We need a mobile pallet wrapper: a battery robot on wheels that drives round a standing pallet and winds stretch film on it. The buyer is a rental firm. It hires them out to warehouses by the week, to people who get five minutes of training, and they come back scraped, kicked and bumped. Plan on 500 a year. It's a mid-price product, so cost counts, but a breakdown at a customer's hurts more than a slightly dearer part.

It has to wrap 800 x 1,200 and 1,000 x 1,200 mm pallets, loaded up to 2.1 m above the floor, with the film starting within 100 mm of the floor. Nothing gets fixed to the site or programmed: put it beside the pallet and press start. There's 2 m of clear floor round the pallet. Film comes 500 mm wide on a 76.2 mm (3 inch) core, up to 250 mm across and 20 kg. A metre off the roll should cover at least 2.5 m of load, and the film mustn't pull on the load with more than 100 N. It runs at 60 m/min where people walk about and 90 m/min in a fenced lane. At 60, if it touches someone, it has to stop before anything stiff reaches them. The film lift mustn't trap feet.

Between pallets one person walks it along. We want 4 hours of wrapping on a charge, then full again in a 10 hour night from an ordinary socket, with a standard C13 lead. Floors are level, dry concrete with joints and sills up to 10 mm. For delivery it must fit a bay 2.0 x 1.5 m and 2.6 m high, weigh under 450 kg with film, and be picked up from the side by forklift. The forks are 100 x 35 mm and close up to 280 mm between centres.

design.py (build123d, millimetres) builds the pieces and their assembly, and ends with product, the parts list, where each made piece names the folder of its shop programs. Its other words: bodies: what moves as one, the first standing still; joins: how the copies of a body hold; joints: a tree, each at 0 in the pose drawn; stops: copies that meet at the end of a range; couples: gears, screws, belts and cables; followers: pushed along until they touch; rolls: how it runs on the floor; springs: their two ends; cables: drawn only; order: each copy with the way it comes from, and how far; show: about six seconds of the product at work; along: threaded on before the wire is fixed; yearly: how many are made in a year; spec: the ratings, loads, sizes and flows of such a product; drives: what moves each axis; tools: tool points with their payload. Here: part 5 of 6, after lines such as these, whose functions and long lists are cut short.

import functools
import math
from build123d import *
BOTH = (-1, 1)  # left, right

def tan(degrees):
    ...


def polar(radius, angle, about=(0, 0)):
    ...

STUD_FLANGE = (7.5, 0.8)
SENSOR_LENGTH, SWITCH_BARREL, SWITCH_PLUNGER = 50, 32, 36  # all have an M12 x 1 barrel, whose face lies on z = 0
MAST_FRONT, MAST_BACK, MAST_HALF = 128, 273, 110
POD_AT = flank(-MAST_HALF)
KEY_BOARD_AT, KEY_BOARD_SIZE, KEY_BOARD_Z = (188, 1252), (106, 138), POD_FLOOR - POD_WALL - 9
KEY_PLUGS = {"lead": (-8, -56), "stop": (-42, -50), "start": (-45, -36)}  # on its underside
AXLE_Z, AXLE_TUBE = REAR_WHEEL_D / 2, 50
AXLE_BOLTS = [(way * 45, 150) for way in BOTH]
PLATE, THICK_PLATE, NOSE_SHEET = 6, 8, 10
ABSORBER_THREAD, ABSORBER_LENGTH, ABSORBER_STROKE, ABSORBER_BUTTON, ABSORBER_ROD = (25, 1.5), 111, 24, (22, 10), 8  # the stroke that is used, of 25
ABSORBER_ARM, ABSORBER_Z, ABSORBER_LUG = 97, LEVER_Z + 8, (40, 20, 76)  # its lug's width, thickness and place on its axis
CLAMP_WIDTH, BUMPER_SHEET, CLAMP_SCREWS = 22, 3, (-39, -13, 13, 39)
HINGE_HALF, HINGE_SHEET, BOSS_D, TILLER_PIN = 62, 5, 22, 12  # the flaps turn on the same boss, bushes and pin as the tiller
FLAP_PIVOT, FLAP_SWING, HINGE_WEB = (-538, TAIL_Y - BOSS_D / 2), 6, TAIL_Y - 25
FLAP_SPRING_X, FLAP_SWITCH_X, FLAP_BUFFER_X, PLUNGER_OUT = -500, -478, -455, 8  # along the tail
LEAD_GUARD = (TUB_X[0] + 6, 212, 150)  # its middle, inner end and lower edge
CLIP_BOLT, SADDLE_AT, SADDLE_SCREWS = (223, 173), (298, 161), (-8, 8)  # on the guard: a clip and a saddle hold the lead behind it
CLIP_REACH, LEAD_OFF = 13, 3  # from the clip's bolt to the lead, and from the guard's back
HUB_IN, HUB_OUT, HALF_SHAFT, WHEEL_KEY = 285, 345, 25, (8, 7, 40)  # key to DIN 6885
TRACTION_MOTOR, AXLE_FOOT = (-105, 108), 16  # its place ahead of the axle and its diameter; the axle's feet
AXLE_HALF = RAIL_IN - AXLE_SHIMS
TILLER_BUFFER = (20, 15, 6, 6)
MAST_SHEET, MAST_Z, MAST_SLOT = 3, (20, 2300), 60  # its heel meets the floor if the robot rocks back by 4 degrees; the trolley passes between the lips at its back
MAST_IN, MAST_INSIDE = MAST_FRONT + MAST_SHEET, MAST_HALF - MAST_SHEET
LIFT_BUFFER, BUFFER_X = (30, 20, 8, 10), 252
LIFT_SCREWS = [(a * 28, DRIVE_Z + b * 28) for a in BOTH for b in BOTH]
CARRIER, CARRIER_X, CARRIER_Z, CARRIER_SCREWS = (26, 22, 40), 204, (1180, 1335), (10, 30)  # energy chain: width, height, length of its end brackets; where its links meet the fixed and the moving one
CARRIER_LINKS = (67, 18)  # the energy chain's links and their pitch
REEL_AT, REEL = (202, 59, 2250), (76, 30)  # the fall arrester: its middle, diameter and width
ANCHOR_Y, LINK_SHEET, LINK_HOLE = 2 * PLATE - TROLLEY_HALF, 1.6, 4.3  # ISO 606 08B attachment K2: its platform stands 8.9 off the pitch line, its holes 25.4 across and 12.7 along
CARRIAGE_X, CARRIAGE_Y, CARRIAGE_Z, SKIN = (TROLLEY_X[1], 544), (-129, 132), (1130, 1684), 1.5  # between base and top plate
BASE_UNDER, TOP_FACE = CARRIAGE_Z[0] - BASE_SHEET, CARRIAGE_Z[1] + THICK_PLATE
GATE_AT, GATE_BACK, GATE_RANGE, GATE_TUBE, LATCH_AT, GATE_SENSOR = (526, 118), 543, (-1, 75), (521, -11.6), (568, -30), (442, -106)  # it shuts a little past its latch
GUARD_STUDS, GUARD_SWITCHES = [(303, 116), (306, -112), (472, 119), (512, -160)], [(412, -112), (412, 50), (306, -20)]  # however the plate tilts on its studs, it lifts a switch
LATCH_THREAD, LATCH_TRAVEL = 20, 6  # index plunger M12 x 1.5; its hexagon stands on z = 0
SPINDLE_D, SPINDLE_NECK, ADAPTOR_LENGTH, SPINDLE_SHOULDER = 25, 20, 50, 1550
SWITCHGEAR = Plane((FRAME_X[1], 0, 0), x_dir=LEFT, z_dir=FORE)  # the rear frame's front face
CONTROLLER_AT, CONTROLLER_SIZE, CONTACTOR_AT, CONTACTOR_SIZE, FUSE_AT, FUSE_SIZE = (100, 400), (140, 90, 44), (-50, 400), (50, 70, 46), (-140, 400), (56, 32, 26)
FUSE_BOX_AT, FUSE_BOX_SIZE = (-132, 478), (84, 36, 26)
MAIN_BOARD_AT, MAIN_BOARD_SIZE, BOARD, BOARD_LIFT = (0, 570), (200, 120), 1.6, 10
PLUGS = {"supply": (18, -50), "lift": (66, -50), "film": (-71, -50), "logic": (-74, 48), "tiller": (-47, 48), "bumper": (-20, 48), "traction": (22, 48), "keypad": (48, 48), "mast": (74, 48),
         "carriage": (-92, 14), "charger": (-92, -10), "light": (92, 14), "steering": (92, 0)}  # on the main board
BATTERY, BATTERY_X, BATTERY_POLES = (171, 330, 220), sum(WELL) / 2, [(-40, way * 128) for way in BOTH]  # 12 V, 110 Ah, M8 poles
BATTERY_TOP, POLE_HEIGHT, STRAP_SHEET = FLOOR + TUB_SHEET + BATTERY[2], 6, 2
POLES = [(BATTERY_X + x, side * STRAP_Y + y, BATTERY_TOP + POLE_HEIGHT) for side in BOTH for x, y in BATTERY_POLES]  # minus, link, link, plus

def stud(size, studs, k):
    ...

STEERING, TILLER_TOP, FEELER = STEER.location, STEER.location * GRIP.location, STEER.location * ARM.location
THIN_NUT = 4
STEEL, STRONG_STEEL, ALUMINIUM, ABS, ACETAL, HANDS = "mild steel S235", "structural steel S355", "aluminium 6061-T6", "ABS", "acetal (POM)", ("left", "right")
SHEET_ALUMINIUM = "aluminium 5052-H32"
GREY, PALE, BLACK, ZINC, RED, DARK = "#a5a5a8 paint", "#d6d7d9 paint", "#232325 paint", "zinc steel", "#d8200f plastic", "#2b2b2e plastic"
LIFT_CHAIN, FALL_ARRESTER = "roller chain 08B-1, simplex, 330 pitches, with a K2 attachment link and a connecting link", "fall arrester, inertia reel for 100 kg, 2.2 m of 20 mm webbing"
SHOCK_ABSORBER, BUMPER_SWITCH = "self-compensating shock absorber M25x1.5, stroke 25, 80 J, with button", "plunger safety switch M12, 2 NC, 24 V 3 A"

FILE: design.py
GRIP_UP, GRIP_DOWN, ARM_OUT, ARM_IN = Plane(TILLER_TOP).z_dir, -Plane(TILLER_TOP).z_dir, Plane(FEELER).x_dir, -Plane(FEELER).x_dir


def xyz(point):
    return [round(value, 5) for value in Vector(point)]


def made(folder, material, finish, **more):
    return {"folder": folder, "material": material, "finish": finish, **more}


def bought(name, material=None, finish=None, grams=None, **more):
    return {"bought": name, **{key: value for key, value in (("material", material), ("finish", finish), ("grams", grams)) if value}, **more}


def thread(d, start, end, pitch=None, male=False):
    return {"male": male, "d": d, "pitch": pitch or {3: 0.5, 4: 0.7, 5: 0.8, 6: 1, 8: 1.25, 10: 1.5}[d], "from": xyz(start), "to": xyz(end)}


def copies(name, *numbers):
    return [f"{name}-{k}" for k in numbers or (1,)]


def every(name, count):
    return copies(name, *range(1, count + 1))


def one_each(*names):
    return [f"{name}-1" for name in names]


def joined(kind, firsts, seconds):
    """Each of the first copies with its own second one, or all with the only one."""
    return [[first, seconds[k % len(seconds)], kind] for k, first in enumerate(firsts)]


def hinge(name, on_body, point, axis, **more):
    return {"name": name, "type": "hinge", "on": on_body, "moves": name, "at": xyz(point), "axis": xyz(axis), **more}


def slide(name, on_body, point, axis, ends, **more):
    return {**hinge(name, on_body, point, axis, **more), "type": "slide", "range": list(ends)}


def stop(joint, value, *pair):
    return {"joint": joint, "at": value, "between": list(pair)}


def spring(copy, first, second, ends):
    return {"copy": copy, "from": [first, xyz(ends[0])], "to": [second, xyz(ends[1])]}


def cable(d, colour, *runs, radius=None):
    """A cable through corners, which it rounds at four diameters or at that radius; each run is a body and its corners."""
    corners = [(run[0], Vector(point)) for run in runs for point in run[1:]]
    through = []
    for k, ((body, a), (next_body, b)) in enumerate(zip(corners, corners[1:])):
        way, length = (b - a).normalized(), (b - a).length
        turns = [way.get_angle(p - q) if fits else 0 for fits, p, q in ((k, a, corners[k - 1][1]), (k + 2 < len(corners), corners[(k + 2) % len(corners)][1], b))]
        start, end = [(radius or 4 * d) * tan(turn / 2) for turn in turns]
        share = min(1, (length - 1) / (start + end + 1e-9))
        through += [[body, xyz(a + way * start * share), xyz(way)], [next_body, xyz(b - way * end * share), xyz(way)]]
    return {"d": d, "finish": colour + " rubber", "through": through}


def plug(name, height=3):
    """Over a connector of the main board."""
    return SWITCHGEAR.from_local_coords((MAIN_BOARD_AT[0] + PLUGS[name][0], MAIN_BOARD_AT[1] + PLUGS[name][1], BOARD_LIFT + BOARD + height))


def from_plug(name, height=44):
    return plug(name), plug(name, height)


def to_key_plug(name):
    """Up to a connector under the keypad board."""
    return [POD_AT.from_local_coords((KEY_BOARD_AT[0] + KEY_PLUGS[name][0], KEY_BOARD_AT[1] + KEY_PLUGS[name][1], height)) for height in (10, KEY_BOARD_Z - BOARD - 3)]


def from_stud(unit, k, height=36):
    """Off a power terminal on the rear frame."""
    place, size, studs = unit
    return [SWITCHGEAR.from_local_coords(Vector(place) + Vector(stud(size, studs, k)) + Vector(0, 0, out)) for out in (0, height)]


def from_lug(k):
    return [Vector(POLES[k]) + Vector(x, 0, 4.5) for x in (28, 62)]


def in_frame(plane, *points):
    return [plane.from_local_coords(p) for p in points]


FUSE, FUSE_BOX, CONTACTOR, CONTROLLER = (FUSE_AT, FUSE_SIZE, 2), (FUSE_BOX_AT, FUSE_BOX_SIZE, 6), (CONTACTOR_AT, CONTACTOR_SIZE, 2), (CONTROLLER_AT, CONTROLLER_SIZE, 4)
CARRIER_Y = (MAST_INSIDE - CARRIER[1] / 2, ANCHOR_Y - PLATE - CARRIER[1] / 2)
CARRIER_RADIUS = (CARRIER_Y[0] - CARRIER_Y[1]) / 2
CARRIER_LOW = (sum(CARRIER_Z) + math.pi * CARRIER_RADIUS - math.prod(CARRIER_LINKS)) / 2 - CARRIER_RADIUS  # at the lift's foot, its bend hangs 65 mm over the mast's floor


def in_carrier(d, x):
    """The energy chain, or a lead in it: down from the fixed end and up to the moving one."""
    (fixed, moving), (start, end) = CARRIER_Y, CARRIER_Z
    return cable(d, "black", ("chassis", (x, fixed, start), (x, fixed, CARRIER_LOW)), ("carriage", (x, moving, CARRIER_LOW), (x, moving, end)), radius=CARRIER_RADIUS)


def to_carriage(d, x, before, after):
    """One lead from the main board, through the energy chain, to the carriage."""
    ends = [(x, y, z) for y, z in zip(CARRIER_Y, CARRIER_Z)]
    first, last = cable(d, "black", ("chassis", *before, (x, CARRIER_Y[0], CARRIER_Z[0] + 100), ends[0])), cable(d, "black", ("carriage", ends[1], *after))
    return {**first, "through": first["through"][:-1] + in_carrier(d, x)["through"] + last["through"][1:]}


LEAD_X = LEAD_GUARD[0] + BUMPER_SHEET / 2 + LEAD_OFF
TO_MAST = {side: [(-96, side * 140, 570), (30, side * 140, 570)] for side in BOTH}


def put(names, way=None, travel=None, **more):
    return {"put": [names] if isinstance(names, str) else names, **({"from": xyz(way), "travel": travel} if way else {}), **more}


def group(name, *steps):
    return {"group": name, "steps": list(steps)}


product = {
 "name": "Mobile pallet wrapping robot",
 "yearly": 500,
 "pieces": {
  "Tub": made("tub", STEEL, GREY),
  "Fork pocket": made("fork_pocket", STEEL, GREY),
  "Bulkhead": made("bulkhead", STEEL, GREY),
  "Left rail": made("left_rail", STEEL, GREY),
  "Right rail": made("right_rail", STEEL, GREY),
  "Deck": made("deck", STEEL, GREY),
  "Rear wall": made("rear_wall", STEEL, GREY),
  "Gusset": made("gusset", STEEL, GREY),
  "Nose plate": made("nose_plate", STRONG_STEEL, GREY),
  "Cover lug": made("cover_lug", STEEL, GREY),
  "Stop post": made("stop_post", STEEL, GREY),
  "Spring post": made("spring_post", STEEL, GREY),
  "Absorber lug": made("absorber_lug", STEEL, GREY, threads=[thread(ABSORBER_THREAD[0], (0, 0, 0), (0, 0, ABSORBER_LUG[1]), ABSORBER_THREAD[1])]),
  "Sensor lug": made("sensor_lug", STEEL, GREY),
  "Weight post": made("weight_post", STEEL, GREY),
  "Counterweight": made("counterweight", STEEL, BLACK),
  "Weight screw, thread lock": bought("ISO4762 M10x120"),
  "Deck grommet": bought("rubber grommet for a 40 mm hole in 6 mm", "rubber", "black rubber", 4),
  "Nose grommet": bought("rubber grommet for a 18 mm hole in 10 mm", "rubber", "black rubber", 2),
  "Bumper hinge": made("bumper_hinge", STEEL, GREY, threads=[thread(12, (FLAP_SWITCH_X, HINGE_WEB - HINGE_SHEET, 0), (FLAP_SWITCH_X, HINGE_WEB, 0), 1)]),
  "Lead guard": made("lead_guard", STEEL, GREY),
  "Lead clip": bought("P-clip for a 4 mm cable, hole for M6", "PA6", "black plastic", 1),
  "Clip washer": bought("washer 6.4 x 18 x 1.6", "steel", ZINC, 2.8),
  "Clip bolt": bought("ISO4017 M6x16", finish=ZINC),
  "Clip nut": bought("ISO7040 M6"),
  "Lead saddle": bought("cable saddle for a 4 mm cable, with two M4 inserts", "PA6", "black plastic", 3, threads=[thread(4, (0, y, 0), (0, y, 8)) for y in SADDLE_SCREWS]),
  "Saddle screw": bought("ISO7380 M4x10", finish=ZINC),
  "Well divider": made("well_divider", STEEL, GREY),
  "Strap stud": bought("weld stud M6 x 12", "mild steel S235", "steel", 2.5, threads=[thread(6, (0, 0, STUD_FLANGE[1]), (0, 0, 12), male=True)]),
  "Earth stud": bought("weld stud M6 x 12", "mild steel S235", "steel", 2.5, threads=[thread(6, (0, 0, STUD_FLANGE[1]), (0, 0, 12), male=True)]),
  "Bumper flap": made("bumper_flap", STEEL, ZINC),
  "Flap boss": made("flap_boss", STEEL, ZINC),
  "Flap bush": bought("flanged composite bush 12 x 14 x 12", "steel", "bronze", 5),
  "Flap pin": made("tiller_pin", STEEL, ZINC),
  "Flap pin washer": bought("washer 6.4 x 18 x 1.6", "steel", ZINC, 2.8),
  "Flap pin screw, thread lock": bought("ISO7380 M6x12"),
  "Flap bumper": bought("self-adhesive rubber bumper 12 x 4", "rubber", "black rubber", 0.5),
  "Flap buffer": bought("rubber buffer 20 x 15, female thread M6", "rubber", "black rubber", 10, threads=[thread(6, (0, 0, 0), (0, 0, TILLER_BUFFER[3]))]),
  "Flap buffer screw, thread lock": bought("ISO7380 M6x10"),
  "Spring seat screw, thread lock": bought("ISO4762 M6x6"),
  "Bumper switch": bought(BUMPER_SWITCH, "zinc", "grey plastic", 40, threads=[thread(12, (0, 0, 0), (0, 0, SWITCH_BARREL), 1, male=True)]),
  "Bumper switch nut": bought("panel nut M12x1", "steel", ZINC, 4, threads=[thread(12, (0, 0, 0), (0, 0, THIN_NUT), 1)]),
  "Bumper spring": made("bumper_spring", "spring steel", "blackened steel"),
  "Spring keeper": made("spring_keeper", STEEL, ZINC),
  "Keeper screw, thread lock": bought("ISO7380 M6x12"),
  "Bumper plunger": bought(BUMPER_SWITCH, "steel", "steel", 8),
  "Bumper band": made("bumper_band", "PP", "#1c1c1e plastic"),
  "Clamp strip": made("clamp_strip", STEEL, ZINC),
  "Band screw": bought("ISO7380 M5x20", finish=ZINC),
  "Band nut": bought("ISO7040 M5", finish=ZINC),
  "Transaxle": bought("differential transaxle, 24 V 400 W motor, gearbox 27:1, spring brake with hand release, encoder", "aluminium", "#77797c paint", 16000, threads=[thread(10, (x, side * AXLE_HALF, z - AXLE_Z), (x, side * (AXLE_HALF - AXLE_FOOT), z - AXLE_Z)) for side in BOTH for x, z in AXLE_BOLTS]),
  "Axle shim": bought("pack of shims 10.5 x 30 x 2", "steel", ZINC, 9.7),
  "Axle bolt, thread lock": bought("ISO4017 M10x20"),
  "Half shaft": bought("differential transaxle, 24 V 400 W motor, gearbox 27:1, spring brake with hand release, encoder", "steel", "steel", 700, threads=[thread(8, (0, 0, HUB_OUT - HUB_IN - 0.5), (0, 0, HUB_OUT - HUB_IN - 22.5))]),
  "Wheel key": bought("parallel key DIN 6885 A 8 x 7 x 40", "steel", "steel", 17),
  "Rear wheel": bought("drive wheel 250 x 60, solid rubber tyre on a cast hub, bore 25 with keyway", "cast iron", "#1b1b1d paint", 5200),
  "Wheel washer": bought("washer 8.4 x 32 x 3", "steel", ZINC, 17.6),
  "Wheel bolt, thread lock": bought("ISO4017 M8x20", finish=ZINC),
  "Kingpin housing": made("kingpin_housing", STEEL, ZINC),
  "Housing screw, thread lock": bought("ISO4762 M8x20"),
  "Kingpin bearing inner ring": bought("BEARING 6205"),
  "Kingpin bearing outer ring": bought("BEARING 6205"),
  "Stop sleeve": bought("rubber buffer sleeve 24.4 x 33 x 83", "rubber", "black rubber", 39),
  "Shock absorber": bought(SHOCK_ABSORBER, "steel", "blackened steel", 280, threads=[thread(ABSORBER_THREAD[0], (0, 0, 1), (0, 0, ABSORBER_LENGTH - 1), ABSORBER_THREAD[1], male=True)]),
  "Absorber rod": bought(SHOCK_ABSORBER, "steel", "steel", 45),
  "Absorber nut": bought("lock nut M25x1.5, 32 across flats, 8 high", "steel", "blackened steel", 25, threads=[thread(ABSORBER_THREAD[0], (0, 0, 0), (0, 0, 8), ABSORBER_THREAD[1])]),
  "Steering sensor": bought("analogue inductive sensor M12, 0 to 10 V, 24 V", "brass", "nickel", 25, threads=[thread(12, (0, 0, 0), (0, 0, SENSOR_LENGTH - 8), 1, male=True)]),
  "Steering sensor nut": bought("panel nut M12x1", "steel", ZINC, 4, threads=[thread(12, (0, 0, 0), (0, 0, THIN_NUT), 1)]),
  "Steering spring": made("steering_spring", "spring steel", "blackened steel"),
  "Steering bracket": made("steering_bracket", STEEL, GREY),
  "Steering cheek": made("steering_cheek", STEEL, GREY),
  "Steering plate": made("steering_plate", STEEL, GREY),
  "Stop tab": made("stop_tab", STEEL, GREY),
  "Kingpin": made("kingpin", STRONG_STEEL, GREY),
  "Front axle": made("front_axle", STEEL, GREY),
  "Spring pin": made("spring_pin", STEEL, GREY),
  "Kingpin spacer": made("kingpin_spacer", STEEL, ZINC),
  "Kingpin shim": bought("support washer 25.2 x 32 x 3", "steel", ZINC, 7.2),
  "Steering lever": made("steering_lever", STRONG_STEEL, GREY),
  "Lever pin": made("lever_pin", STEEL, GREY),
  "Kingpin washer": bought("washer 10.5 x 30 x 3", "steel", ZINC, 14.6),
  "Kingpin bolt, thread lock": bought("ISO4017 M10x20"),
  "Front wheel shim": bought("shim 20.4 x 36 x 1", "steel", ZINC, 5.4),
  "Front wheel": bought("wheel 200 x 50, solid rubber tyre, roller bearing for 20 mm", "rubber", "#1b1b1d plastic", 1700),
  "Front wheel washer": bought("washer 10.5 x 40 x 3", "steel", ZINC, 27.6),
  "Front wheel screw, thread lock": bought("ISO4762 M10x20", finish=ZINC),
  "Tiller pin": made("tiller_pin", STEEL, ZINC),
  "Tiller pin washer": bought("washer 6.4 x 18 x 1.6", "steel", ZINC, 2.8),
  "Tiller pin screw, thread lock": bought("ISO7380 M6x12", finish=ZINC),
  "Tiller buffer": bought("rubber buffer 20 x 15, stud M6", "rubber", "black rubber", 12, threads=[thread(6, (0, 0, 0), (0, 0, -TILLER_BUFFER[3]), male=True)]),
  "Tiller spring": made("tiller_spring", "spring steel", "blackened steel"),
  "Tiller": made("tiller", STEEL, GREY),
  "Tiller lug": made("tiller_lug", STEEL, GREY),
  "Tiller boss": made("tiller_boss", STEEL, GREY),
  "Lug pin": made("lug_pin", STEEL, GREY),
  "Handle": made("handle", STEEL, GREY),
  "Tiller grommet": bought("rubber grommet for a 12 mm hole in 2 mm", "rubber", "black rubber", 1),
  "Tube plug": bought("ribbed end plug for tube 35 x 2", "rubber", "black rubber", 4),
  "Tiller bush": bought("flanged composite bush 12 x 14 x 12", "steel", "bronze", 5),
  "Upper head": made("upper_head", ABS, DARK),
  "Lower head": made("lower_head", ABS, DARK),
  "Head screw": bought("TAPPING 3.5x16"),
  "Drive button": bought("push button 16 mm, 1 NO, 24 V 2 A", "PA6", "black plastic", 10, threads=[thread(16, (0, 0, 0), (0, 0, -14), 1, male=True)]),
  "Drive button nut": bought("panel nut M16x1", "steel", ZINC, 5, threads=[thread(16, (0, 0, 0), (0, 0, THIN_NUT), 1)]),
  "Belly pad": bought("palm switch 62 x 44, travel 2 mm, 2 NC, 24 V 3 A, stem M16", "PA6", "#3a3a3e plastic", 35, threads=[thread(16, (0, 0, 0), (0, 0, -15), 1, male=True)]),
  "Belly pad nut": bought("panel nut M16x1", "steel", ZINC, 5, threads=[thread(16, (0, 0, 0), (0, 0, THIN_NUT), 1)]),
  "Belly button": bought("push button 22 mm, 2 NC, 24 V 3 A", "PA6", "#e4e4e4 plastic", 20, threads=[thread(22, (0, 0, 0), (0, 0, -14), 1.5, male=True)]),
  "Belly button nut": bought("panel nut M22x1.5", "steel", ZINC, 7, threads=[thread(22, (0, 0, 0), (0, 0, THIN_NUT), 1.5)]),
  "Arm root": made("arm_root", STEEL, PALE),
  "Arm crank": made("arm_crank", STEEL, PALE),
  "Arm tip": made("arm_tip", STEEL, PALE),
  "Arm end": made("arm_end", STEEL, PALE),
  "Arm bolt, thread lock": bought("ISO4017 M8x50"),
  "Arm sleeve": bought("spacer sleeve 8.4 x 12 x 38", "steel", ZINC, 17.2),
  "Feeler spindle": made("feeler_spindle", STEEL, "blackened steel"),
  "Spindle clamp screw": bought("ISO4017 M6x25"),
  "Spindle clamp nut": bought("ISO4035 M6"),
  "Collar": bought("set collar DIN 705 A 20", "steel", ZINC, 52, threads=[thread(6, (16, 0, 7), (10, 0, 7))]),
  "Collar screw, thread lock": bought("ISO4026 M6x8"),
  "Feeler washer": bought("washer 8.4 x 32 x 3", "steel", ZINC, 17.6),
  "Feeler bolt, thread lock": bought("ISO4017 M8x20"),
  "Feeler tyre": bought("pneumatic wheel 290 x 86, block tread, bearing for 20 mm", "rubber", "#333335 rubber", 1100),
  "Feeler rim": bought("pneumatic wheel 290 x 86, block tread, bearing for 20 mm", "steel", PALE, 600),
  "Mast": made("mast", STEEL, GREY),
  "Foot strip": made("foot_strip", STEEL, GREY),
  "Channel": made("channel", STEEL, GREY),
  "Top lug": made("top_lug", STEEL, GREY),
  "Mast top": made("mast_top", STEEL, GREY),
  "Mast top screw, thread lock": bought("ISO7380 M8x20"),
  "Fall arrester": bought(FALL_ARRESTER, "steel", "#2b2b2e paint", 650, threads=[thread(8, (0, 0, MAST_Z[1] - REEL_AT[2]), (0, 0, MAST_Z[1] - REEL_AT[2] - 16))]),
  "Access plug": bought("blind rubber grommet for a 44 mm hole in 3 mm", "rubber", "black rubber", 6),
  "Mast bolt, thread lock": bought("ISO4017 M10x20"),
  "Mast grommet": bought("rubber grommet for a 30 mm hole in 3 mm", "rubber", "black rubber", 3),
  "Light grommet": bought("rubber grommet for a 18 mm hole in 3 mm", "rubber", "black rubber", 2),
  "Mast rivet nut": bought("blind rivet nut M5, flat head, sheet 0.5-3, steel", "steel", ZINC, 2, threads=[thread(5, (0, 0, -6), (0, 0, -12))]),
  "Pod stud": bought("STUD M4x10"),
  "Chain baffle": made("chain_baffle", STEEL, GREY),
  "Chain guard": made("chain_guard", STEEL, ZINC),
  "Chain guard screw": bought("ISO7380 M5x10"),
  "Mast floor": made("mast_floor", STEEL, GREY),
  "Floor screw, thread lock": bought("ISO7380 M6x12"),
  "Lift buffer": bought("rubber buffer 30 x 20, stud M8", "rubber", "black rubber", 30, threads=[thread(8, (0, 0, 0), (0, 0, -LIFT_BUFFER[3]), male=True)]),
  "Lift motor": bought("worm gear motor 24 V 250 W, self-locking gearbox 80:1, Hall encoder", "aluminium", "#3a3c40 paint", 6000, threads=[thread(6, (MAST_FRONT, *p), (MAST_FRONT - 14, *p)) for p in LIFT_SCREWS]),
  "Lift motor screw, thread lock": bought("ISO4762 M6x12"),
  "Lift shaft": bought("worm gear motor 24 V 250 W, self-locking gearbox 80:1, Hall encoder", "steel", "steel", 250),
  "Sprocket key": bought("parallel key DIN 6885 A 6 x 6 x 20", "steel", "steel", 5),
  "Drive sprocket": bought("sprocket 08B-1, 15 teeth, bore 20, keyway 6", "steel C45", "steel", 341, threads=[thread(6, (0, 22.5, 16), (0, 10, 16))]),
  "Sprocket screw, thread lock": bought("ISO4026 M6x12"),
  "Tensioner": made("tensioner", STEEL, ZINC),
  "Idler pin": made("idler_pin", STEEL, ZINC),
  "Tensioner washer": bought("washer 8.4 x 21 x 4", "steel", ZINC, 9.1),
  "Tensioner bolt, thread lock": bought("ISO4017 M8x16"),
  "Tension screw, thread lock": bought("ISO4017 M8x40"),
  "Idler race": bought("idler sprocket 08B-1, 15 teeth, on a sealed ball bearing for 16 mm", "steel", "steel", 30),
  "Idler sprocket": bought("idler sprocket 08B-1, 15 teeth, on a sealed ball bearing for 16 mm", "steel C45", "steel", 160),
  "Idler washer": bought("washer 8.4 x 22 x 2", "steel", ZINC, 5.1),
  "Idler bolt, thread lock": bought("ISO4017 M8x16"),
  "Chain": bought(LIFT_CHAIN, "steel", "blackened steel", 2930),
  "Limit sensor": bought("inductive sensor M12, 4 mm, PNP, 24 V", "brass", "nickel", 25, threads=[thread(12, (0, 0, 0), (0, 0, SENSOR_LENGTH - 8), 1, male=True)]),
  "Limit sensor nut": bought("panel nut M12x1", "steel", ZINC, 4, threads=[thread(12, (0, 0, 0), (0, 0, THIN_NUT), 1)]),
  "Carrier end": bought("end bracket with strain relief and two M4 inserts, bought as a pair on an energy chain 26 x 22, radius 75, {} links of {} mm".format(*CARRIER_LINKS), "PA6", "black plastic", 10, threads=[thread(4, (0, up, 0), (0, up, 6)) for up in CARRIER_SCREWS]),
  "Mast carrier screw": bought("ISO7380 M4x8"),
  "Trolley carrier screw": bought("ISO7380 M4x12"),
  "Trolley": made("trolley", STEEL, BLACK),
  "Trolley cap": made("trolley_cap", STEEL, BLACK),
  "Trolley axle": made("trolley_axle", STEEL, BLACK),
  "Chain anchor": made("chain_anchor", STEEL, BLACK),
  "Arrester lug": made("arrester_lug", STEEL, BLACK),
  "Webbing eye": bought("end fitting for 20 mm webbing, 10 kN", "steel", ZINC, 25),
  "Eye bolt, thread lock": bought("ISO4017 M8x12"),
  "Attachment link": bought(LIFT_CHAIN, "steel", "blackened steel", 7),
  "Link screw, thread lock": bought("ISO4762 M4x8"),
  "Guide bearing inner ring": bought("BEARING 6001"),
  "Guide bearing outer ring": bought("BEARING 6001"),
  "Pad shim": bought("pack of shims 6.4 x 16 x 4", "steel", ZINC, 5.3),
  "Guide roller": made("guide_roller", ACETAL, "white plastic"),
  "Guide pad": made("guide_pad", ACETAL, "white plastic"),
  "Pad screw, thread lock": bought("ISO10642 M6x20"),
  "Carriage base": made("carriage_base", STRONG_STEEL, BLACK, threads=[thread(12, (*p, BASE_UNDER), (*p, CARRIAGE_Z[0]), 1) for p in GUARD_SWITCHES]),
  "Column": made("column", STEEL, BLACK),
  "Carriage top": made("carriage_top", STEEL, BLACK, threads=[thread(12, (*GATE_SENSOR, CARRIAGE_Z[1]), (*GATE_SENSOR, CARRIAGE_Z[1] + THICK_PLATE), 1)]),
  "Cover tab": made("cover_tab", STEEL, BLACK),
  "Fixed anchor, thread lock": bought("spring anchor post 8 x 18, stud M5", "steel", ZINC, 8, threads=[thread(5, (0, 0, 0), (0, 0, -5), male=True)]),
  "Dancer anchor, thread lock": bought("spring anchor post 8 x 30, stud M5", "steel", ZINC, 14, threads=[thread(5, (0, 0, 0), (0, 0, -5), male=True)]),
  "Carriage bolt, thread lock": bought("ISO4017 M6x10"),
  "Carriage grommet": bought("rubber grommet for a 30 mm hole in 9 mm", "rubber", "black rubber", 4),
  "Top grommet": bought("rubber grommet for a 18 mm hole in 8 mm", "rubber", "black rubber", 2),
  "Slot cover": made("slot_cover", STEEL, ZINC),
  "Slot cover screw": bought("ISO7380 M4x8"),
  "Vent panel": made("vent_panel", STEEL, BLACK),
  "Vent rivet nut": bought("blind rivet nut M4, flat head, sheet 0.5-3, steel", "steel", ZINC, 1.4, threads=[thread(4, (0, 0, -5.5), (0, 0, -10))]),
  "Vent screw": bought("ISO7380 M4x12", finish=ZINC),
  "Belt guard": made("belt_guard", STEEL, BLACK),
  "Carriage cover": made("carriage_cover", STEEL, BLACK),
  "Carriage cover screw": bought("ISO7380 M5x10", finish=ZINC),
  "Film motor": bought("planetary gear motor 24 V 300 W, gearbox 5:1, 600 rpm, Hall encoder", "aluminium", "#3a3c40 paint", 4200, threads=[thread(5, (*polar(32.5, 90 * k + 45), 0), (*polar(32.5, 90 * k + 45), -14)) for k in range(4)]),
  "Film motor screw, thread lock": bought("ISO4762 M5x16"),
  "Film shaft": bought("planetary gear motor 24 V 300 W, gearbox 5:1, 600 rpm, Hall encoder", "steel", "steel", 90),
  "Roller tube": made("roller_tube", STEEL, ZINC),
  "Roller head": made("roller_head", STEEL, ZINC),
  "Roller foot": made("roller_foot", STEEL, ZINC),
  "Roller sleeve": made("roller_sleeve", "rubber NBR", "#8c7f1c rubber"),
  "Roller stub": made("roller_stub", STEEL, ZINC),
  "Stub screw, thread lock": bought("ISO7380 M8x20"),
  "Roller bearing inner ring": bought("BEARING 6202"),
  "Roller bearing outer ring": bought("BEARING 6202"),
  "Unit housing": bought("oval flange bearing unit for 20 mm, bolts 71 apart", "zinc", "grey steel", 150),
  "Unit ring": bought("oval flange bearing unit for 20 mm, bolts 71 apart", "steel", "steel", 50, threads=[thread(5, (-15, 0, 16.2), (-10, 0, 16.2))]),
  "Unit set screw, thread lock": bought("ISO4026 M5x5"),
  "Unit washer": bought("washer 8.4 x 16 x 1.6", "steel", ZINC, 1.8),
  "Unit bolt, thread lock": bought("ISO4017 M8x20"),
  "Motor pulley": bought("timing pulley HTD 5M, 24 teeth, for 15 mm, bore 14 with keyway", "aluminium", "aluminium", 60, threads=[thread(4, (0, 13.5, 4), (0, 7, 4))]),
  "Driven pulley": bought("timing pulley HTD 5M, 30 teeth, for 15 mm, bore 20 with keyway", "aluminium", "aluminium", 90, threads=[thread(4, (0, 17.5, 24), (0, 10, 24))]),
  "Small stretch pulley": bought("timing pulley HTD 5M, 20 teeth, for 15 mm, bore 14 with keyway", "aluminium", "aluminium", 40, threads=[thread(4, (0, 12, 4), (0, 7, 4))]),
  "Large stretch pulley": bought("timing pulley HTD 5M, 60 teeth, for 15 mm, bore 14 with keyway", "aluminium", "aluminium", 380, threads=[thread(4, (0, 15, 4), (0, 7, 4))]),
  "Pulley screw, thread lock": bought("ISO4026 M4x6"),
  "Small key": bought("parallel key DIN 6885 A 5 x 5 x 20", "steel", "steel", 4),
  "Large key": bought("parallel key DIN 6885 A 6 x 6 x 20", "steel", "steel", 5),
  "Motor belt": bought("timing belt HTD 5M, 15 wide, 500 long", "rubber", "black rubber", 26),
  "Stretch belt": bought("timing belt HTD 5M, 15 wide, 450 long", "rubber", "black rubber", 23),
  "Lower gate arm": made("lower_gate_arm", STEEL, BLACK, threads=[thread(12, (*LATCH_AT, 0), (*LATCH_AT, PLATE), 1.5)]),
  "Upper gate arm": made("upper_gate_arm", STEEL, BLACK),
  "Gate shield": made("gate_shield", STEEL, BLACK),
  "Flap tube": made("flap_tube", STEEL, BLACK),
  "Dancer arm": made("dancer_arm", STEEL, BLACK),
  "Dancer cam": made("dancer_cam", STEEL, BLACK),
  "Hinge rod": made("hinge_rod", "hardened shaft steel", "steel"),
  "Hinge washer": bought("nylon spacer 8.2 x 16 x 3", "PA6", "white plastic", 0.5),
  "Dancer bush": bought("flanged composite bush 8 x 10 x 7.5", "steel", "bronze", 2),
  "Dancer washer": bought("washer 8.4 x 16 x 2", "steel", ZINC, 2.3),
  "Hinge screw, thread lock": bought("ISO7380 M5x16"),
  "Exit rod": made("hinge_rod", "hardened shaft steel", "steel"),
  "Exit rod screw, thread lock": bought("ISO7380 M5x16"),
  "Idler rod": made("idler_rod", "hardened shaft steel", "steel"),
  "Idler rod screw, thread lock": bought("ISO7380 M5x12"),
  "Idler tube": made("idler_tube", ALUMINIUM, "aluminium"),
  "Idler sleeve": bought("heat-shrink roller sleeve with adhesive, 30 x 1 x 525", "rubber", "#8c7f1c rubber", 60),
  "Idler cap": made("idler_cap", ALUMINIUM, "aluminium"),
  "Idler bearing inner ring": bought("BEARING 608"),
  "Idler bearing outer ring": bought("BEARING 608"),
  "Distance tube": made("distance_tube", ALUMINIUM, "aluminium"),
  "Idler spacer": bought("spacer sleeve 8.2 x 12 x 3", "aluminium", "aluminium", 0.5),
  "Exit spacer": bought("spacer sleeve 8.2 x 12 x 12.5", "aluminium", "aluminium", 2),
  "Gate stop screw, thread lock": bought("ISO4762 M6x12"),
  "Latch body": bought("index plunger M12x1.5, pin 6, travel 6, no rest position", "steel", ZINC, 16, threads=[thread(12, (0, 0, -1), (0, 0, -LATCH_THREAD), 1.5, male=True)]),
  "Latch pin": bought("index plunger M12x1.5, pin 6, travel 6, no rest position", "steel", "black plastic", 16),
  "Latch nut": bought("ISO4035 M12x1.5"),
  "Dancer spring": made("dancer_spring", "spring steel", "blackened steel"),
  "Gate sensor": bought("inductive sensor M12, 4 mm, PNP, 24 V", "brass", "nickel", 25, threads=[thread(12, (0, 0, 0), (0, 0, SENSOR_LENGTH - 8), 1, male=True)]),
  "Gate sensor nut": bought("panel nut M12x1", "steel", ZINC, 4, threads=[thread(12, (0, 0, 0), (0, 0, THIN_NUT), 1)]),
  "Dancer sensor": bought("analogue inductive sensor M12, 0 to 10 V, 24 V", "brass", "nickel", 25, threads=[thread(12, (0, 0, 0), (0, 0, SENSOR_LENGTH - 8), 1, male=True)]),
  "Photocell": bought("diffuse photocell M12, 1 m, PNP, 24 V", "brass", "nickel", 25, threads=[thread(12, (0, 0, 0), (0, 0, SENSOR_LENGTH - 8), 1, male=True)]),
  "Column sensor nut": bought("panel nut M12x1", "steel", ZINC, 4, threads=[thread(12, (0, 0, 0), (0, 0, THIN_NUT), 1)]),
  "Terminal strip": bought("terminal strip, 12 ways, 6 mm2, 41 A", "PA6", "white plastic", 45),
  "Terminal screw": bought("ISO4762 M3x8"),
  "Plate switch": bought("plunger safety switch M12, 1 NC, 24 V 3 A", "zinc", "grey plastic", 40, threads=[thread(12, (0, 0, 0), (0, 0, SWITCH_BARREL), 1, male=True)]),
  "Plate switch nut": bought("panel nut M12x1", "steel", ZINC, 4, threads=[thread(12, (0, 0, 0), (0, 0, THIN_NUT), 1)]),
  "Roll spindle": made("roll_spindle", STEEL, ZINC),
  "Spindle bolt, thread lock": bought("ISO4017 M10x30"),
  "Brake lining": bought("friction lining 50 x 70 x 2", "bakelite", "#4a3b2a plastic", 7),
  "Thrust washer": bought("washer 25.5 x 44 x 2", "steel", ZINC, 15.9),
  "Brake spring": made("brake_spring", "spring steel", "blackened steel"),
  "Brake collar": bought("set collar DIN 705 A 25", "steel", ZINC, 92, threads=[thread(8, (SPINDLE_D / 2, 0, 8), (20, 0, 8))]),
  "Brake collar screw, thread lock": bought("ISO4026 M8x10"),
  "Spindle washer": bought("washer 8.4 x 32 x 3", "steel", ZINC, 17.6),
  "Spindle screw, thread lock": bought("ISO7380 M8x20"),
  "Lower adaptor": made("lower_adaptor", ACETAL, "white plastic"),
  "Upper adaptor": made("upper_adaptor", ACETAL, "white plastic"),
  "Film roll": bought("stretch film, 500 wide, on a 76.2 mm core", "LDPE", "#f1f1f3 plastic", 17000, prop=True),
  "Safety plate": made("safety_plate", SHEET_ALUMINIUM, BLACK),
  "Plate plunger": bought("plunger safety switch M12, 1 NC, 24 V 3 A", "steel", "steel", 8),
  "Plate sleeve": bought("spacer sleeve 5.3 x 10 x 22", "steel", ZINC, 9.8),
  "Plate washer": bought("washer 5.5 x 18 x 3", "steel", ZINC, 5.4),
  "Plate screw, thread lock": bought("ISO7380 M5x30"),
  "Battery": bought("gel battery 12 V 110 Ah", "PP", "#55585c plastic", 33000, threads=[thread(8, (*p, BATTERY[2] + POLE_HEIGHT), (*p, BATTERY[2] + POLE_HEIGHT - 14)) for p in BATTERY_POLES]),
  "Well pad": bought("sponge rubber pad 140 x 60 x 13, self-adhesive", "foam", "black rubber", 18),
  "Battery strap": made("battery_strap", STEEL, ZINC),
  "Strap washer": bought("washer 6.4 x 18 x 1.6", "steel", ZINC, 2.8),
  "Strap nut": bought("ISO7040 M6"),
  "Strap pad": bought("sponge rubber strip 25 x 6, self-adhesive", "foam", "black rubber", 3),
  "Cable lug": bought("cable lug 16 mm2, M8, with insulating cap", "copper", "tin", 9),
  "Pole bolt": bought("ISO4017 M8x12"),
  "Front frame": made("front_frame", STEEL, ZINC),
  "Rear frame": made("rear_frame", STEEL, ZINC),
  "Frame screw, thread lock": bought("ISO7380 M6x10"),
  "Frame grommet": bought("rubber grommet for a 40 mm hole in 3 mm", "rubber", "black rubber", 3),
  "Front left bracket": made("front_left_bracket", STEEL, ZINC),
  "Front right bracket": made("front_right_bracket", STEEL, ZINC),
  "Rear left bracket": made("rear_left_bracket", STEEL, ZINC),
  "Rear right bracket": made("rear_right_bracket", STEEL, ZINC),
  "Bracket screw": bought("ISO7380 M6x16"),
  "Bracket nut": bought("ISO7040 M6"),
  "Panel rivet nut": bought("blind rivet nut M5, flat head, sheet 0.5-3, steel", "steel", ZINC, 2, threads=[thread(5, (0, 0, -6), (0, 0, -12))]),
  "Tray rivet nut": bought("blind rivet nut M5, flat head, sheet 0.5-3, steel", "steel", ZINC, 2, threads=[thread(5, (0, 0, -6), (0, 0, -12))]),
  "Cap grommet": bought("rubber grommet for a 12 mm hole, 12 x 8, 3 mm panel", "rubber", "black rubber", 1, flexible=True),
  "Charger": bought("high-frequency charger, 100 to 240 V AC in, 24 V 15 A out, with drive-inhibit contact", "aluminium", "aluminium", 1900),
  "Traction controller": bought("permanent-magnet motor controller 24 V 70 A, with brake output", "aluminium", "black plastic", 600),
  "Contactor": bought("DC contactor 100 A, coil 24 V with diode", "PA6", "black plastic", 370),
  "Main fuse": bought("strip fuse 80 A in a covered holder", "PA6", "black plastic", 70),
  "Fuse box": bought("covered holder with three blade fuses: 20 A, 40 A and 5 A", "PA6", "black plastic", 80),
  "Switchgear screw": bought("ISO7380 M5x16"),
  "Switchgear nut": bought("ISO7040 M5"),
  "Board standoff": bought("hexagon standoff M3 x 10, male and female", "brass", "nickel", 2, threads=[thread(3, (0, 0, 0), (0, 0, -6), male=True), thread(3, (0, 0, 10), (0, 0, 2.5))]),
  "Main board": made("main_board", "FR4", "green"),
  "Board screw": bought("ISO4762 M3x8"),
  "Inlet": bought("IEC appliance inlet C14, 10 A, with fuse, screwed, 6.3 mm tabs", "PA6", "black plastic", 18),
  "Inlet screw": bought("ISO10642 M3x8"),
  "Earth washer": bought("serrated lock washer 6.4 x 11 x 0.7", "steel", ZINC, 0.3),
  "Earth terminal": bought("insulated cable lug 1.5 mm2, M6", "copper", "tin", 1),
  "Earth nut": bought("ISO7040 M6"),
  "Isolator": bought("battery isolator switch 24 V 100 A", "PA6", "red plastic", 110, threads=[thread(22, (0, 0, 0), (0, 0, -14), 1, male=True)]),
  "Isolator nut": bought("panel nut M22x1", "steel", ZINC, 7, threads=[thread(22, (0, 0, 0), (0, 0, THIN_NUT), 1)]),
  "Hood": made("hood", ABS, DARK),
  "Tray screw": bought("ISO7380 M5x16"),
  "Left panel": made("left_panel", ABS, RED),
  "Right panel": made("right_panel", ABS, RED),
  "Panel screw": bought("ISO7380 M5x16"),
  "Screw cap": made("screw_cap", ABS, DARK),
  "Nose rim": made("nose_rim", ABS, DARK),
  "Rim spacer": bought("spacer sleeve 6.4 x 14 x 24", "aluminium", "aluminium", 7.9),
  "Rim washer": bought("washer 6.4 x 18 x 1.6", "steel", "blackened steel", 2.8),
  "Rim screw": bought("ISO7380 M6x40"),
  "Left side cover": made("left_side_cover", ABS, DARK),
  "Right side cover": made("right_side_cover", ABS, DARK),
  "Side cover washer": bought("washer 6.4 x 18 x 1.6", "steel", ZINC, 2.8),
  "Side cover bolt": bought("ISO4017 M6x12"),
  "Left door": made("left_door", ABS, DARK),
  "Right door": made("right_door", ABS, DARK),
  "Door post": made("door_post", ABS, DARK),
  "Door magnet": bought("MAGNET 12x3"),
  "Back cover": made("back_cover", ABS, DARK),
  "Back cover spacer": bought("spacer sleeve 6.4 x 14 x 35", "aluminium", "aluminium", 11.5),
  "Back cover washer": bought("washer 6.4 x 18 x 1", "steel", "blackened steel", 1.7),
  "Back cover screw": bought("ISO7380 M6x45"),
  "Lower cladding": made("lower_cladding", ABS, DARK),
  "Middle cladding": made("middle_cladding", ABS, DARK),
  "Mast cap": made("mast_cap", ABS, DARK),
  "Cladding screw": bought("ISO7380 M5x16", finish=ZINC),
  "Mast cap screw": bought("ISO7380 M5x16", finish=ZINC),
  "Light carrier": made("light_carrier", STEEL, "#2b2b2e paint"),
  "Light screw": bought("ISO7380 M5x16"),
  "Light strip": bought("LED strip, green, 24 V 3 W, self-adhesive", "FR4", "#19e03c plastic", 8),
  "Light lens": made("light_lens", "PC", "#19e03c plastic"),
  "Keypad pod": made("keypad_pod", ABS, DARK),
  "Pod standoff": bought("hexagon standoff M4 x 55, female at both ends", "brass", "nickel", 17, threads=[thread(4, (0, 0, 0), (0, 0, 10)), thread(4, (0, 0, 55), (0, 0, 45))]),
  "Pod screw": bought("ISO10642 M4x10"),
  "Keypad overlay": made("keypad_overlay", "PET", "#4a4c52 plastic"),
  "Keypad board": made("keypad_board", "FR4", "green"),
  "Keypad board screw": bought("TAPPING 2.9x9.5"),
  "Display": bought("LED display module, 3 digits, red, serial, 5 V 0.2 W", "PC", "#c81428 plastic", 9),
  "Square key": bought("tactile key switch with square cap, 24 V 50 mA", "PC", "#e6e8ec plastic", 2),
  "Round key": bought("tactile key switch with round cap, 24 V 50 mA", "PC", "#e6e8ec plastic", 1.5),
  "Stop ring": bought("emergency stop legend ring, 45 mm", "PVC", "#f2d21b plastic", 2),
  "Stop button": bought("emergency stop button 22 mm, 40 mm mushroom, 2 NC, 24 V 6 A", "PA6", "#e8322a plastic", 60, threads=[thread(22, (0, 0, 0), (0, 0, -14), 1.5, male=True)]),
  "Start button": bought("push button 22 mm, 1 NO, 24 V 6 A", "PA6", "#17b583 plastic", 35, threads=[thread(22, (0, 0, 0), (0, 0, -14), 1.5, male=True)]),
  "Button nut": bought("panel nut M22x1.5", "steel", ZINC, 7, threads=[thread(22, (0, 0, 0), (0, 0, THIN_NUT), 1.5)]),
 },
 "bodies": {
  "chassis": ["Tub-1"],
  "absorber": ["Absorber rod-1"],
  "left plunger": ["Bumper plunger-1"],
  "right plunger": ["Bumper plunger-2"],
  **{f"{hand} flap": [*[f"{name}-{k}" for name in ("Bumper flap", "Flap boss", "Flap bumper", "Spring seat screw, thread lock", "Clamp strip")], *copies("Flap bush", 2 * k - 1, 2 * k),
   *copies("Band screw", *range(4 * k - 3, 4 * k + 1)), *copies("Band nut", *range(4 * k - 3, 4 * k + 1))] for k, hand in enumerate(HANDS, 1)},
  "left wheel": one_each("Half shaft", "Wheel key", "Rear wheel", "Wheel washer", "Wheel bolt, thread lock"),
  "right wheel": ["Half shaft-2", "Wheel key-2", "Rear wheel-2", "Wheel washer-2", "Wheel bolt, thread lock-2"],

  "steering": [*one_each("Steering bracket", "Steering cheek", "Steering plate", "Stop tab", "Kingpin", "Front axle", "Kingpin spacer", "Kingpin shim", "Steering lever", "Lever pin", "Spring pin", "Kingpin washer",
   "Kingpin bolt, thread lock", "Tiller pin", "Tiller buffer", "Tiller spring", "Arm root", "Arm crank", "Arm tip", "Arm end", "Feeler spindle", "Spindle clamp screw", "Spindle clamp nut",
   "Collar", "Collar screw, thread lock", "Feeler washer", "Feeler bolt, thread lock"), *every("Kingpin bearing inner ring", 2), *every("Front wheel shim", 2),
   *every("Front wheel washer", 2), *every("Front wheel screw, thread lock", 2), *every("Tiller pin washer", 2), *every("Tiller pin screw, thread lock", 2),
   *every("Arm bolt, thread lock", 3), *every("Arm sleeve", 3)],
  "left front wheel": ["Front wheel-1"],
  "right front wheel": ["Front wheel-2"],
  "tiller": [*one_each("Tiller", "Tiller lug", "Tiller boss", "Lug pin", "Tiller grommet", "Tube plug", "Upper head", "Lower head", "Belly pad", "Belly pad nut", "Belly button", "Belly button nut"), *every("Handle", 2),
   *every("Tiller bush", 2), *every("Head screw", 4), *every("Drive button", 2), *every("Drive button nut", 2)],
  "feeler wheel": ["Feeler tyre-1", "Feeler rim-1"],
  "drive sprocket": one_each("Lift shaft", "Sprocket key", "Drive sprocket", "Sprocket screw, thread lock"),
  "idler sprocket": ["Idler sprocket-1"],
  "carriage": [*one_each("Trolley", "Chain anchor", "Arrester lug", "Webbing eye", "Eye bolt, thread lock", "Carriage base", "Column", "Carriage top", "Fixed anchor, thread lock", "Carriage grommet", "Top grommet",
   "Vent panel", "Belt guard", "Carriage cover", "Film motor", "Motor belt", "Stretch belt", "Dancer spring", "Gate sensor", "Gate sensor nut", "Dancer sensor", "Photocell",
   "Terminal strip", "Roll spindle", "Spindle bolt, thread lock", "Spindle washer", "Spindle screw, thread lock"), "Carrier end-2",
   *every("Trolley carrier screw", 2), *every("Plate switch", 3), *every("Plate switch nut", 3), *one_each("Brake lining", "Brake spring", "Brake collar", "Brake collar screw, thread lock"),
   *every("Trolley cap", 2), *every("Trolley axle", 2), *every("Attachment link", 2), *every("Link screw, thread lock", 4), *every("Guide bearing inner ring", 4),
   *every("Pad shim", 4), *every("Guide pad", 4), *every("Pad screw, thread lock", 4), *every("Cover tab", 2), *every("Carriage bolt, thread lock", 4), *every("Slot cover", 2),
   *every("Slot cover screw", 4), *every("Vent rivet nut", 3), *every("Vent screw", 3), *every("Carriage cover screw", 2), *every("Film motor screw, thread lock", 4),
   *every("Roller stub", 2), *every("Stub screw, thread lock", 2), *every("Roller bearing inner ring", 2), *every("Unit housing", 2), *every("Unit washer", 4),
   *every("Unit bolt, thread lock", 4), *every("Hinge rod", 2), *every("Hinge washer", 2), *every("Dancer washer", 2), *every("Hinge screw, thread lock", 4),
   "Exit rod-1", *every("Exit rod screw, thread lock", 2), *every("Exit spacer", 2), "Distance tube-4", *copies("Idler bearing inner ring", 7, 8),
   *every("Column sensor nut", 4), *every("Terminal screw", 2)],
  "guide roller 1": ["Guide bearing outer ring-1", "Guide roller-1"],
  "guide roller 2": ["Guide bearing outer ring-2", "Guide roller-2"],
  "guide roller 3": ["Guide bearing outer ring-3", "Guide roller-3"],
  "guide roller 4": ["Guide bearing outer ring-4", "Guide roller-4"],
  "dancer": ["Dancer anchor, thread lock-1", "Flap tube-2", *every("Dancer arm", 2), *every("Dancer bush", 2), "Dancer cam-1", "Idler rod-3", *copies("Idler rod screw, thread lock", 3, 6),
   *copies("Idler bearing inner ring", 5, 6), "Distance tube-3", *copies("Idler spacer", 5, 6)],
  "motor pulley": one_each("Film shaft", "Motor pulley", "Pulley screw, thread lock", "Small key"),
  "slow roller": [*one_each("Roller tube", "Roller head", "Roller foot", "Roller sleeve", "Roller bearing outer ring", "Unit ring", "Unit set screw, thread lock",
   "Large stretch pulley"), "Pulley screw, thread lock-4", "Small key-3"],
  "fast roller": [*one_each("Driven pulley", "Small stretch pulley", "Large key"), "Roller tube-2", "Roller head-2", "Roller foot-2", "Roller sleeve-2", "Roller bearing outer ring-2",
   "Unit ring-2", "Unit set screw, thread lock-2", *copies("Pulley screw, thread lock", 2, 3), "Small key-2"],
  "gate": [*one_each("Lower gate arm", "Upper gate arm", "Gate shield", "Flap tube", "Gate stop screw, thread lock", "Latch body", "Latch nut"),
   *every("Idler rod", 2), *every("Distance tube", 2), *copies("Idler rod screw, thread lock", 1, 2, 4, 5), *every("Idler bearing inner ring", 4), *every("Idler spacer", 4)],
  "gate idler": ["Idler tube-1", *every("Idler cap", 2), *every("Idler bearing outer ring", 2)],
  "entry idler": ["Idler tube-2", "Idler sleeve-1", *copies("Idler cap", 3, 4), *copies("Idler bearing outer ring", 3, 4)],
  "dancer idler": ["Idler tube-3", *copies("Idler cap", 5, 6), *copies("Idler bearing outer ring", 5, 6)],
  "exit idler": ["Idler tube-4", *copies("Idler cap", 7, 8), *copies("Idler bearing outer ring", 7, 8)],
  "latch": ["Latch pin-1"],
  "film roll": one_each("Lower adaptor", "Thrust washer", "Upper adaptor", "Film roll"),
  "safety plate": ["Safety plate-1", *every("Plate sleeve", 4), *every("Plate washer", 4), *every("Plate screw, thread lock", 4)],
  **{f"plate plunger {k}": [f"Plate plunger-{k}"] for k in (1, 2, 3)},
  "left door": ["Left door-1", *every("Door post", 2), *every("Door magnet", 2)],
  "right door": ["Right door-1", *copies("Door post", 3, 4), *copies("Door magnet", 3, 4)],
 },
 "joins": [  # welds: MIG fillets and stitches, and stud welds
  *joined("weld", every("Fork pocket", 2), ["Tub-1"]), *joined("weld", every("Bulkhead", 2), ["Tub-1"]), *joined("weld", every("Bulkhead", 2), every("Fork pocket", 2)),
  ["Left rail-1", "Tub-1", "weld"], ["Right rail-1", "Tub-1", "weld"], ["Left rail-1", "Fork pocket-2", "weld"], ["Right rail-1", "Fork pocket-2", "weld"], ["Deck-1", "Left rail-1", "weld"],
  ["Deck-1", "Right rail-1", "weld"], ["Deck-1", "Fork pocket-2", "weld"], ["Rear wall-1", "Left rail-1", "weld"], ["Rear wall-1", "Right rail-1", "weld"], ["Rear wall-1", "Deck-1", "weld"],
  *joined("weld", every("Gusset", 2), ["Deck-1"]), *joined("weld", every("Gusset", 2), ["Rear wall-1"]), ["Nose plate-1", "Fork pocket-1", "weld"],
  *joined("weld", every("Cover lug", 2), ["Nose plate-1"]), *joined("weld", every("Stop post", 2), ["Nose plate-1"]), ["Spring post-1", "Nose plate-1", "weld"],
  ["Absorber lug-1", "Nose plate-1", "weld"], ["Sensor lug-1", "Nose plate-1", "weld"],
  *joined("weld", every("Weight post", 4), ["Nose plate-1"]),
  *joined("weld", every("Bumper hinge", 2), ["Bulkhead-1"]), *joined("weld", every("Bumper hinge", 2), ["Tub-1"]), *joined("weld", every("Lead guard", 2), ["Fork pocket-1"]),
  *joined("weld", every("Bulkhead", 2), ["Well divider-1"]),
  *joined("weld", every("Flap boss", 2), every("Bumper flap", 2)), ["Steering plate-1", "Steering bracket-1", "weld"],
  ["Stop tab-1", "Steering bracket-1", "weld"], ["Kingpin-1", "Steering plate-1", "weld"], ["Kingpin-1", "Steering bracket-1", "weld"], ["Front axle-1", "Steering bracket-1", "weld"],
  ["Spring pin-1", "Steering cheek-1", "weld"], ["Steering cheek-1", "Steering bracket-1", "weld"], ["Front axle-1", "Steering cheek-1", "weld"], ["Stop tab-1", "Steering cheek-1", "weld"],
  ["Lever pin-1", "Steering lever-1", "weld"], ["Tiller boss-1", "Tiller-1", "weld"], ["Tiller lug-1", "Tiller-1", "weld"], ["Lug pin-1", "Tiller lug-1", "weld"],
  *joined("weld", every("Handle", 2), ["Tiller-1"]), ["Arm crank-1", "Arm root-1", "weld"], ["Arm tip-1", "Arm crank-1", "weld"], ["Arm end-1", "Arm tip-1", "weld"],
  *joined("weld", every("Foot strip", 2), ["Mast-1"]), *joined("weld", every("Channel", 2), ["Mast-1"]), *joined("weld", every("Top lug", 2), ["Mast-1"]), ["Chain baffle-1", "Mast-1", "weld"],
  ["Idler pin-1", "Tensioner-1", "weld"], *joined("weld", every("Trolley cap", 2), ["Trolley-1"]), *joined("weld", every("Trolley axle", 2), ["Trolley-1"]),
  ["Chain anchor-1", "Trolley-1", "weld"], ["Arrester lug-1", "Trolley-1", "weld"], ["Column-1", "Carriage base-1", "weld"], ["Carriage top-1", "Column-1", "weld"], *joined("weld", every("Cover tab", 2), ["Carriage top-1"]),
  *joined("weld", every("Roller head", 2), every("Roller tube", 2)), *joined("weld", every("Roller foot", 2), every("Roller tube", 2)), ["Strap stud-1", "Fork pocket-1", "weld"],
  ["Strap stud-2", "Fork pocket-2", "weld"], ["Strap stud-3", "Fork pocket-1", "weld"], ["Strap stud-4", "Fork pocket-2", "weld"], ["Earth stud-1", "Left rail-1", "weld"],
  ["Flap tube-1", "Lower gate arm-1", "weld"], ["Flap tube-1", "Upper gate arm-1", "weld"], ["Gate shield-1", "Lower gate arm-1", "weld"], ["Gate shield-1", "Upper gate arm-1", "weld"],
  *joined("weld", every("Dancer arm", 2), ["Flap tube-2"]), ["Dancer cam-1", "Flap tube-2", "weld"], *joined("crimp", every("Mast rivet nut", 13), ["Mast-1"]),
  *joined("crimp", every("Vent rivet nut", 3), ["Column-1"]), *joined("crimp", every("Tray rivet nut", 2), ["Front frame-1"]),
  *joined("crimp", copies("Tray rivet nut", 3, 4), ["Rear frame-1"]), *joined("crimp", every("Panel rivet nut", 2), ["Front left bracket-1"]),
  *joined("crimp", copies("Panel rivet nut", 3, 4), ["Rear left bracket-1"]), *joined("crimp", copies("Panel rivet nut", 5, 6), ["Front right bracket-1"]),
  *joined("crimp", copies("Panel rivet nut", 7, 8), ["Rear right bracket-1"]), *joined("press", every("Flap bush", 4), copies("Flap boss", 1, 1, 2, 2)),
  *joined("press", every("Kingpin bearing outer ring", 2), ["Kingpin housing-1"]),
  *joined("press", every("Pod stud", 4), ["Mast-1"]), *joined("press", every("Stop sleeve", 2), every("Stop post", 2)), *joined("press", every("Tiller bush", 2), ["Tiller boss-1"]),
  ["Tube plug-1", "Tiller-1", "press"], *joined("press", every("Guide bearing outer ring", 4), every("Guide roller", 4)),
  *joined("press", every("Roller bearing outer ring", 2), every("Roller foot", 2)), *joined("press", every("Roller bearing inner ring", 2), every("Roller stub", 2)),
  *joined("press", every("Idler bearing outer ring", 8), every("Idler cap", 8)), *joined("press", every("Screw cap", 4), every("Cap grommet", 4)),
  *joined("press", every("Dancer bush", 2), every("Dancer arm", 2)), ["Film roll-1", "Lower adaptor-1", "rests"],
  *joined("solder", every("Display", 3), ["Keypad board-1"]), *joined("solder", every("Square key", 4), ["Keypad board-1"]), *joined("solder", every("Round key", 6), ["Keypad board-1"]),
  *joined("glue", every("Idler cap", 8), copies("Idler tube", 1, 1, 2, 2, 3, 3, 4, 4)),  # anaerobic retaining compound
  *joined("glue", every("Door post", 2), ["Left door-1"]), *joined("glue", copies("Door post", 3, 4), ["Right door-1"]),  # two-part acrylic adhesive
  *joined("glue", every("Door magnet", 4), every("Door post", 4)),  # two-part acrylic adhesive
  *joined("glue", every("Roller sleeve", 2), every("Roller tube", 2)), ["Brake lining-1", "Carriage base-1", "glue"],  # epoxy
  ["Light lens-1", "Light carrier-1", "glue"],  # elastic polyurethane adhesive
  *joined("glue", every("Strap pad", 2), every("Battery strap", 2)), *joined("glue", every("Flap bumper", 2), every("Bumper flap", 2)),  # self-adhesive
  *joined("glue", every("Well pad", 6), [*copies("Bulkhead", 1, 1, 2, 2), "Tub-1", "Tub-1"]),  # self-adhesive
  ["Light strip-1", "Light carrier-1", "glue"], ["Keypad overlay-1", "Keypad pod-1", "glue"], ["Idler sleeve-1", "Idler tube-2", "glue"],  # self-adhesive
 ],
